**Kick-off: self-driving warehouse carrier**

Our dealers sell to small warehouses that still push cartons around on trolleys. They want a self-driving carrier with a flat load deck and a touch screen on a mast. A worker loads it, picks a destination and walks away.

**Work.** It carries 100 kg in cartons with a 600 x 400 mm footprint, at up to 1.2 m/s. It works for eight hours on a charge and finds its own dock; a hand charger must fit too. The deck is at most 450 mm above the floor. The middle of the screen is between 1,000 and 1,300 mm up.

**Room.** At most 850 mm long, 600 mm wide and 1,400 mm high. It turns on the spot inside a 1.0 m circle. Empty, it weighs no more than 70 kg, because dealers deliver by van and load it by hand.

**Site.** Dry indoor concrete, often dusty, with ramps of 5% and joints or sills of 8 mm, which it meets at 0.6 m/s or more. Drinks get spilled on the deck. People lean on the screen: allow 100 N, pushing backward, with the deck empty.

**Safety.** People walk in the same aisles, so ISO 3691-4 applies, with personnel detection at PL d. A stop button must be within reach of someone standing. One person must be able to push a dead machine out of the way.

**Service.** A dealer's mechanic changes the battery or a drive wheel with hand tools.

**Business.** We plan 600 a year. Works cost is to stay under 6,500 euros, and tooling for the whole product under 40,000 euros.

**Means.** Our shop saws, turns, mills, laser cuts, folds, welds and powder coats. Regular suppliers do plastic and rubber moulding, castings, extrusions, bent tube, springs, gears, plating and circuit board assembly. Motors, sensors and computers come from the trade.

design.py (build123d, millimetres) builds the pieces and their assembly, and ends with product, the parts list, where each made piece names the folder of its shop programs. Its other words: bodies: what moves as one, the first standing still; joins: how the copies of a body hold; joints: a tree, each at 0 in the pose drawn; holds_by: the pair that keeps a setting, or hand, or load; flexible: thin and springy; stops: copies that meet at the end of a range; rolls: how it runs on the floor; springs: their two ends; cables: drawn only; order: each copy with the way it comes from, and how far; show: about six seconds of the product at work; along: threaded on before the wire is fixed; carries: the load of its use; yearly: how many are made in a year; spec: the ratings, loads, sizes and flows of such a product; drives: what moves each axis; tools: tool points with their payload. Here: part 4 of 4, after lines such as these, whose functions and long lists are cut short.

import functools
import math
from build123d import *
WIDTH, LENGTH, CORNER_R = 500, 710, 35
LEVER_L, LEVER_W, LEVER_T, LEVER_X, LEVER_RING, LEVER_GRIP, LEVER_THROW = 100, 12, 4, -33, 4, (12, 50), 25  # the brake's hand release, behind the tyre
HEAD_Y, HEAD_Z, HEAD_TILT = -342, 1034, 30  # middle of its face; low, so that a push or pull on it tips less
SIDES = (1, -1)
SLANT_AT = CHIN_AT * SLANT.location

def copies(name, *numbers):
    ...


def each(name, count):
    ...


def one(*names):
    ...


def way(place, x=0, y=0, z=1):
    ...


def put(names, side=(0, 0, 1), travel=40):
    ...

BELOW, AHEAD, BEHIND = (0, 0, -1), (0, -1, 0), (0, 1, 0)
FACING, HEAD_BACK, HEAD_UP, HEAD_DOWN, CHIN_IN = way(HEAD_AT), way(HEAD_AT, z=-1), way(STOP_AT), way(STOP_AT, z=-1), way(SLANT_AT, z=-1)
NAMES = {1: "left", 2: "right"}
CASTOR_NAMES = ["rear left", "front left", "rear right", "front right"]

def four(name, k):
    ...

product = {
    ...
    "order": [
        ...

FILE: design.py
        {"group": "mast", "steps": [{"put": one("Mast flange")}, put("Mast-1"), put("Mast collar-1", BEHIND, 70), put("Chin-1", AHEAD, 60), put("Camera bar-1", travel=160), put("Head plate-1", FACING, 60),
                                    *[{"put": four("Mast nut", k), "path": [[0, -10, 0], [s * 30, 0, 0], [0, 40, 0]]} for k, s in enumerate(SIDES, 1)], put(each("Head standoff", 4), HEAD_BACK, 12),
                                    {"put": one("Chin window"), "path": [way(SLANT_AT, z=-12), way(SLANT_AT, 0, 100, 0)]}, put(each("Mast tie", 3), BEHIND, 60), put("Mast grommet-1", BELOW, 20)]},
        put("@mast"), put(each("Flange screw", 6)),
        put("Depth camera-2", way(SLANT_AT, 0, -1, 0), 130), put(copies("Camera screw", 3, 4), CHIN_IN, 20),
        put(one("Head grommet", "Speaker", "Interface computer"), FACING), put(each("Interface screw", 4), FACING),
        {"group": "head", "steps": [{"put": one("Head shell")}, put(each("Head insert", 4) + each("Antenna", 2), HEAD_BACK, 50), put(each("Head pillar", 4), HEAD_BACK), put(one("Screen frame", "Screen panel"), FACING),
                                    put(one("Stop button body", "Stop button head"), HEAD_UP), put("On button-1", HEAD_UP), put(one("Stop button nut", "On button nut"), HEAD_DOWN, 30), put("Stop button contacts-1", HEAD_BACK)]},
        put("@head", FACING, 70), put(each("Head screw", 4), HEAD_BACK),
        put("Mast cover-1", BEHIND), put(each("Mast cover screw", 8), BEHIND),
        {"put": one("Deck"), "path": [[0, 0, 10], [0, 560, 0]]}, put(copies("Deck screw", *range(3, 9))),
    ],
    "show": [
        {"light": True, "seconds": 0.3},
        {"move": {"roll": 900}, "seconds": 2},
        {"move": {f"{n} swivel": 180 for n in CASTOR_NAMES}, "seconds": 1},
        {"move": {"roll": 0}, "seconds": 2},
        {"move": {"stop button": 4}, "seconds": 0.4},
        {"move": {f"{n} brake release": LEVER_THROW for n in NAMES.values()}, "seconds": 0.4},
    ],
    "spec": {"size": [WIDTH, None, None], "grams": 62000,
             "volts": 25.6, "watts": 79, "run_hours": 8,  # the mean over a shift
             "loads": [{"on": "Head shell-1", "newtons": 100, "way": [0, 1, 0], "at": [0, HEAD_Y, HEAD_Z]}]},
}
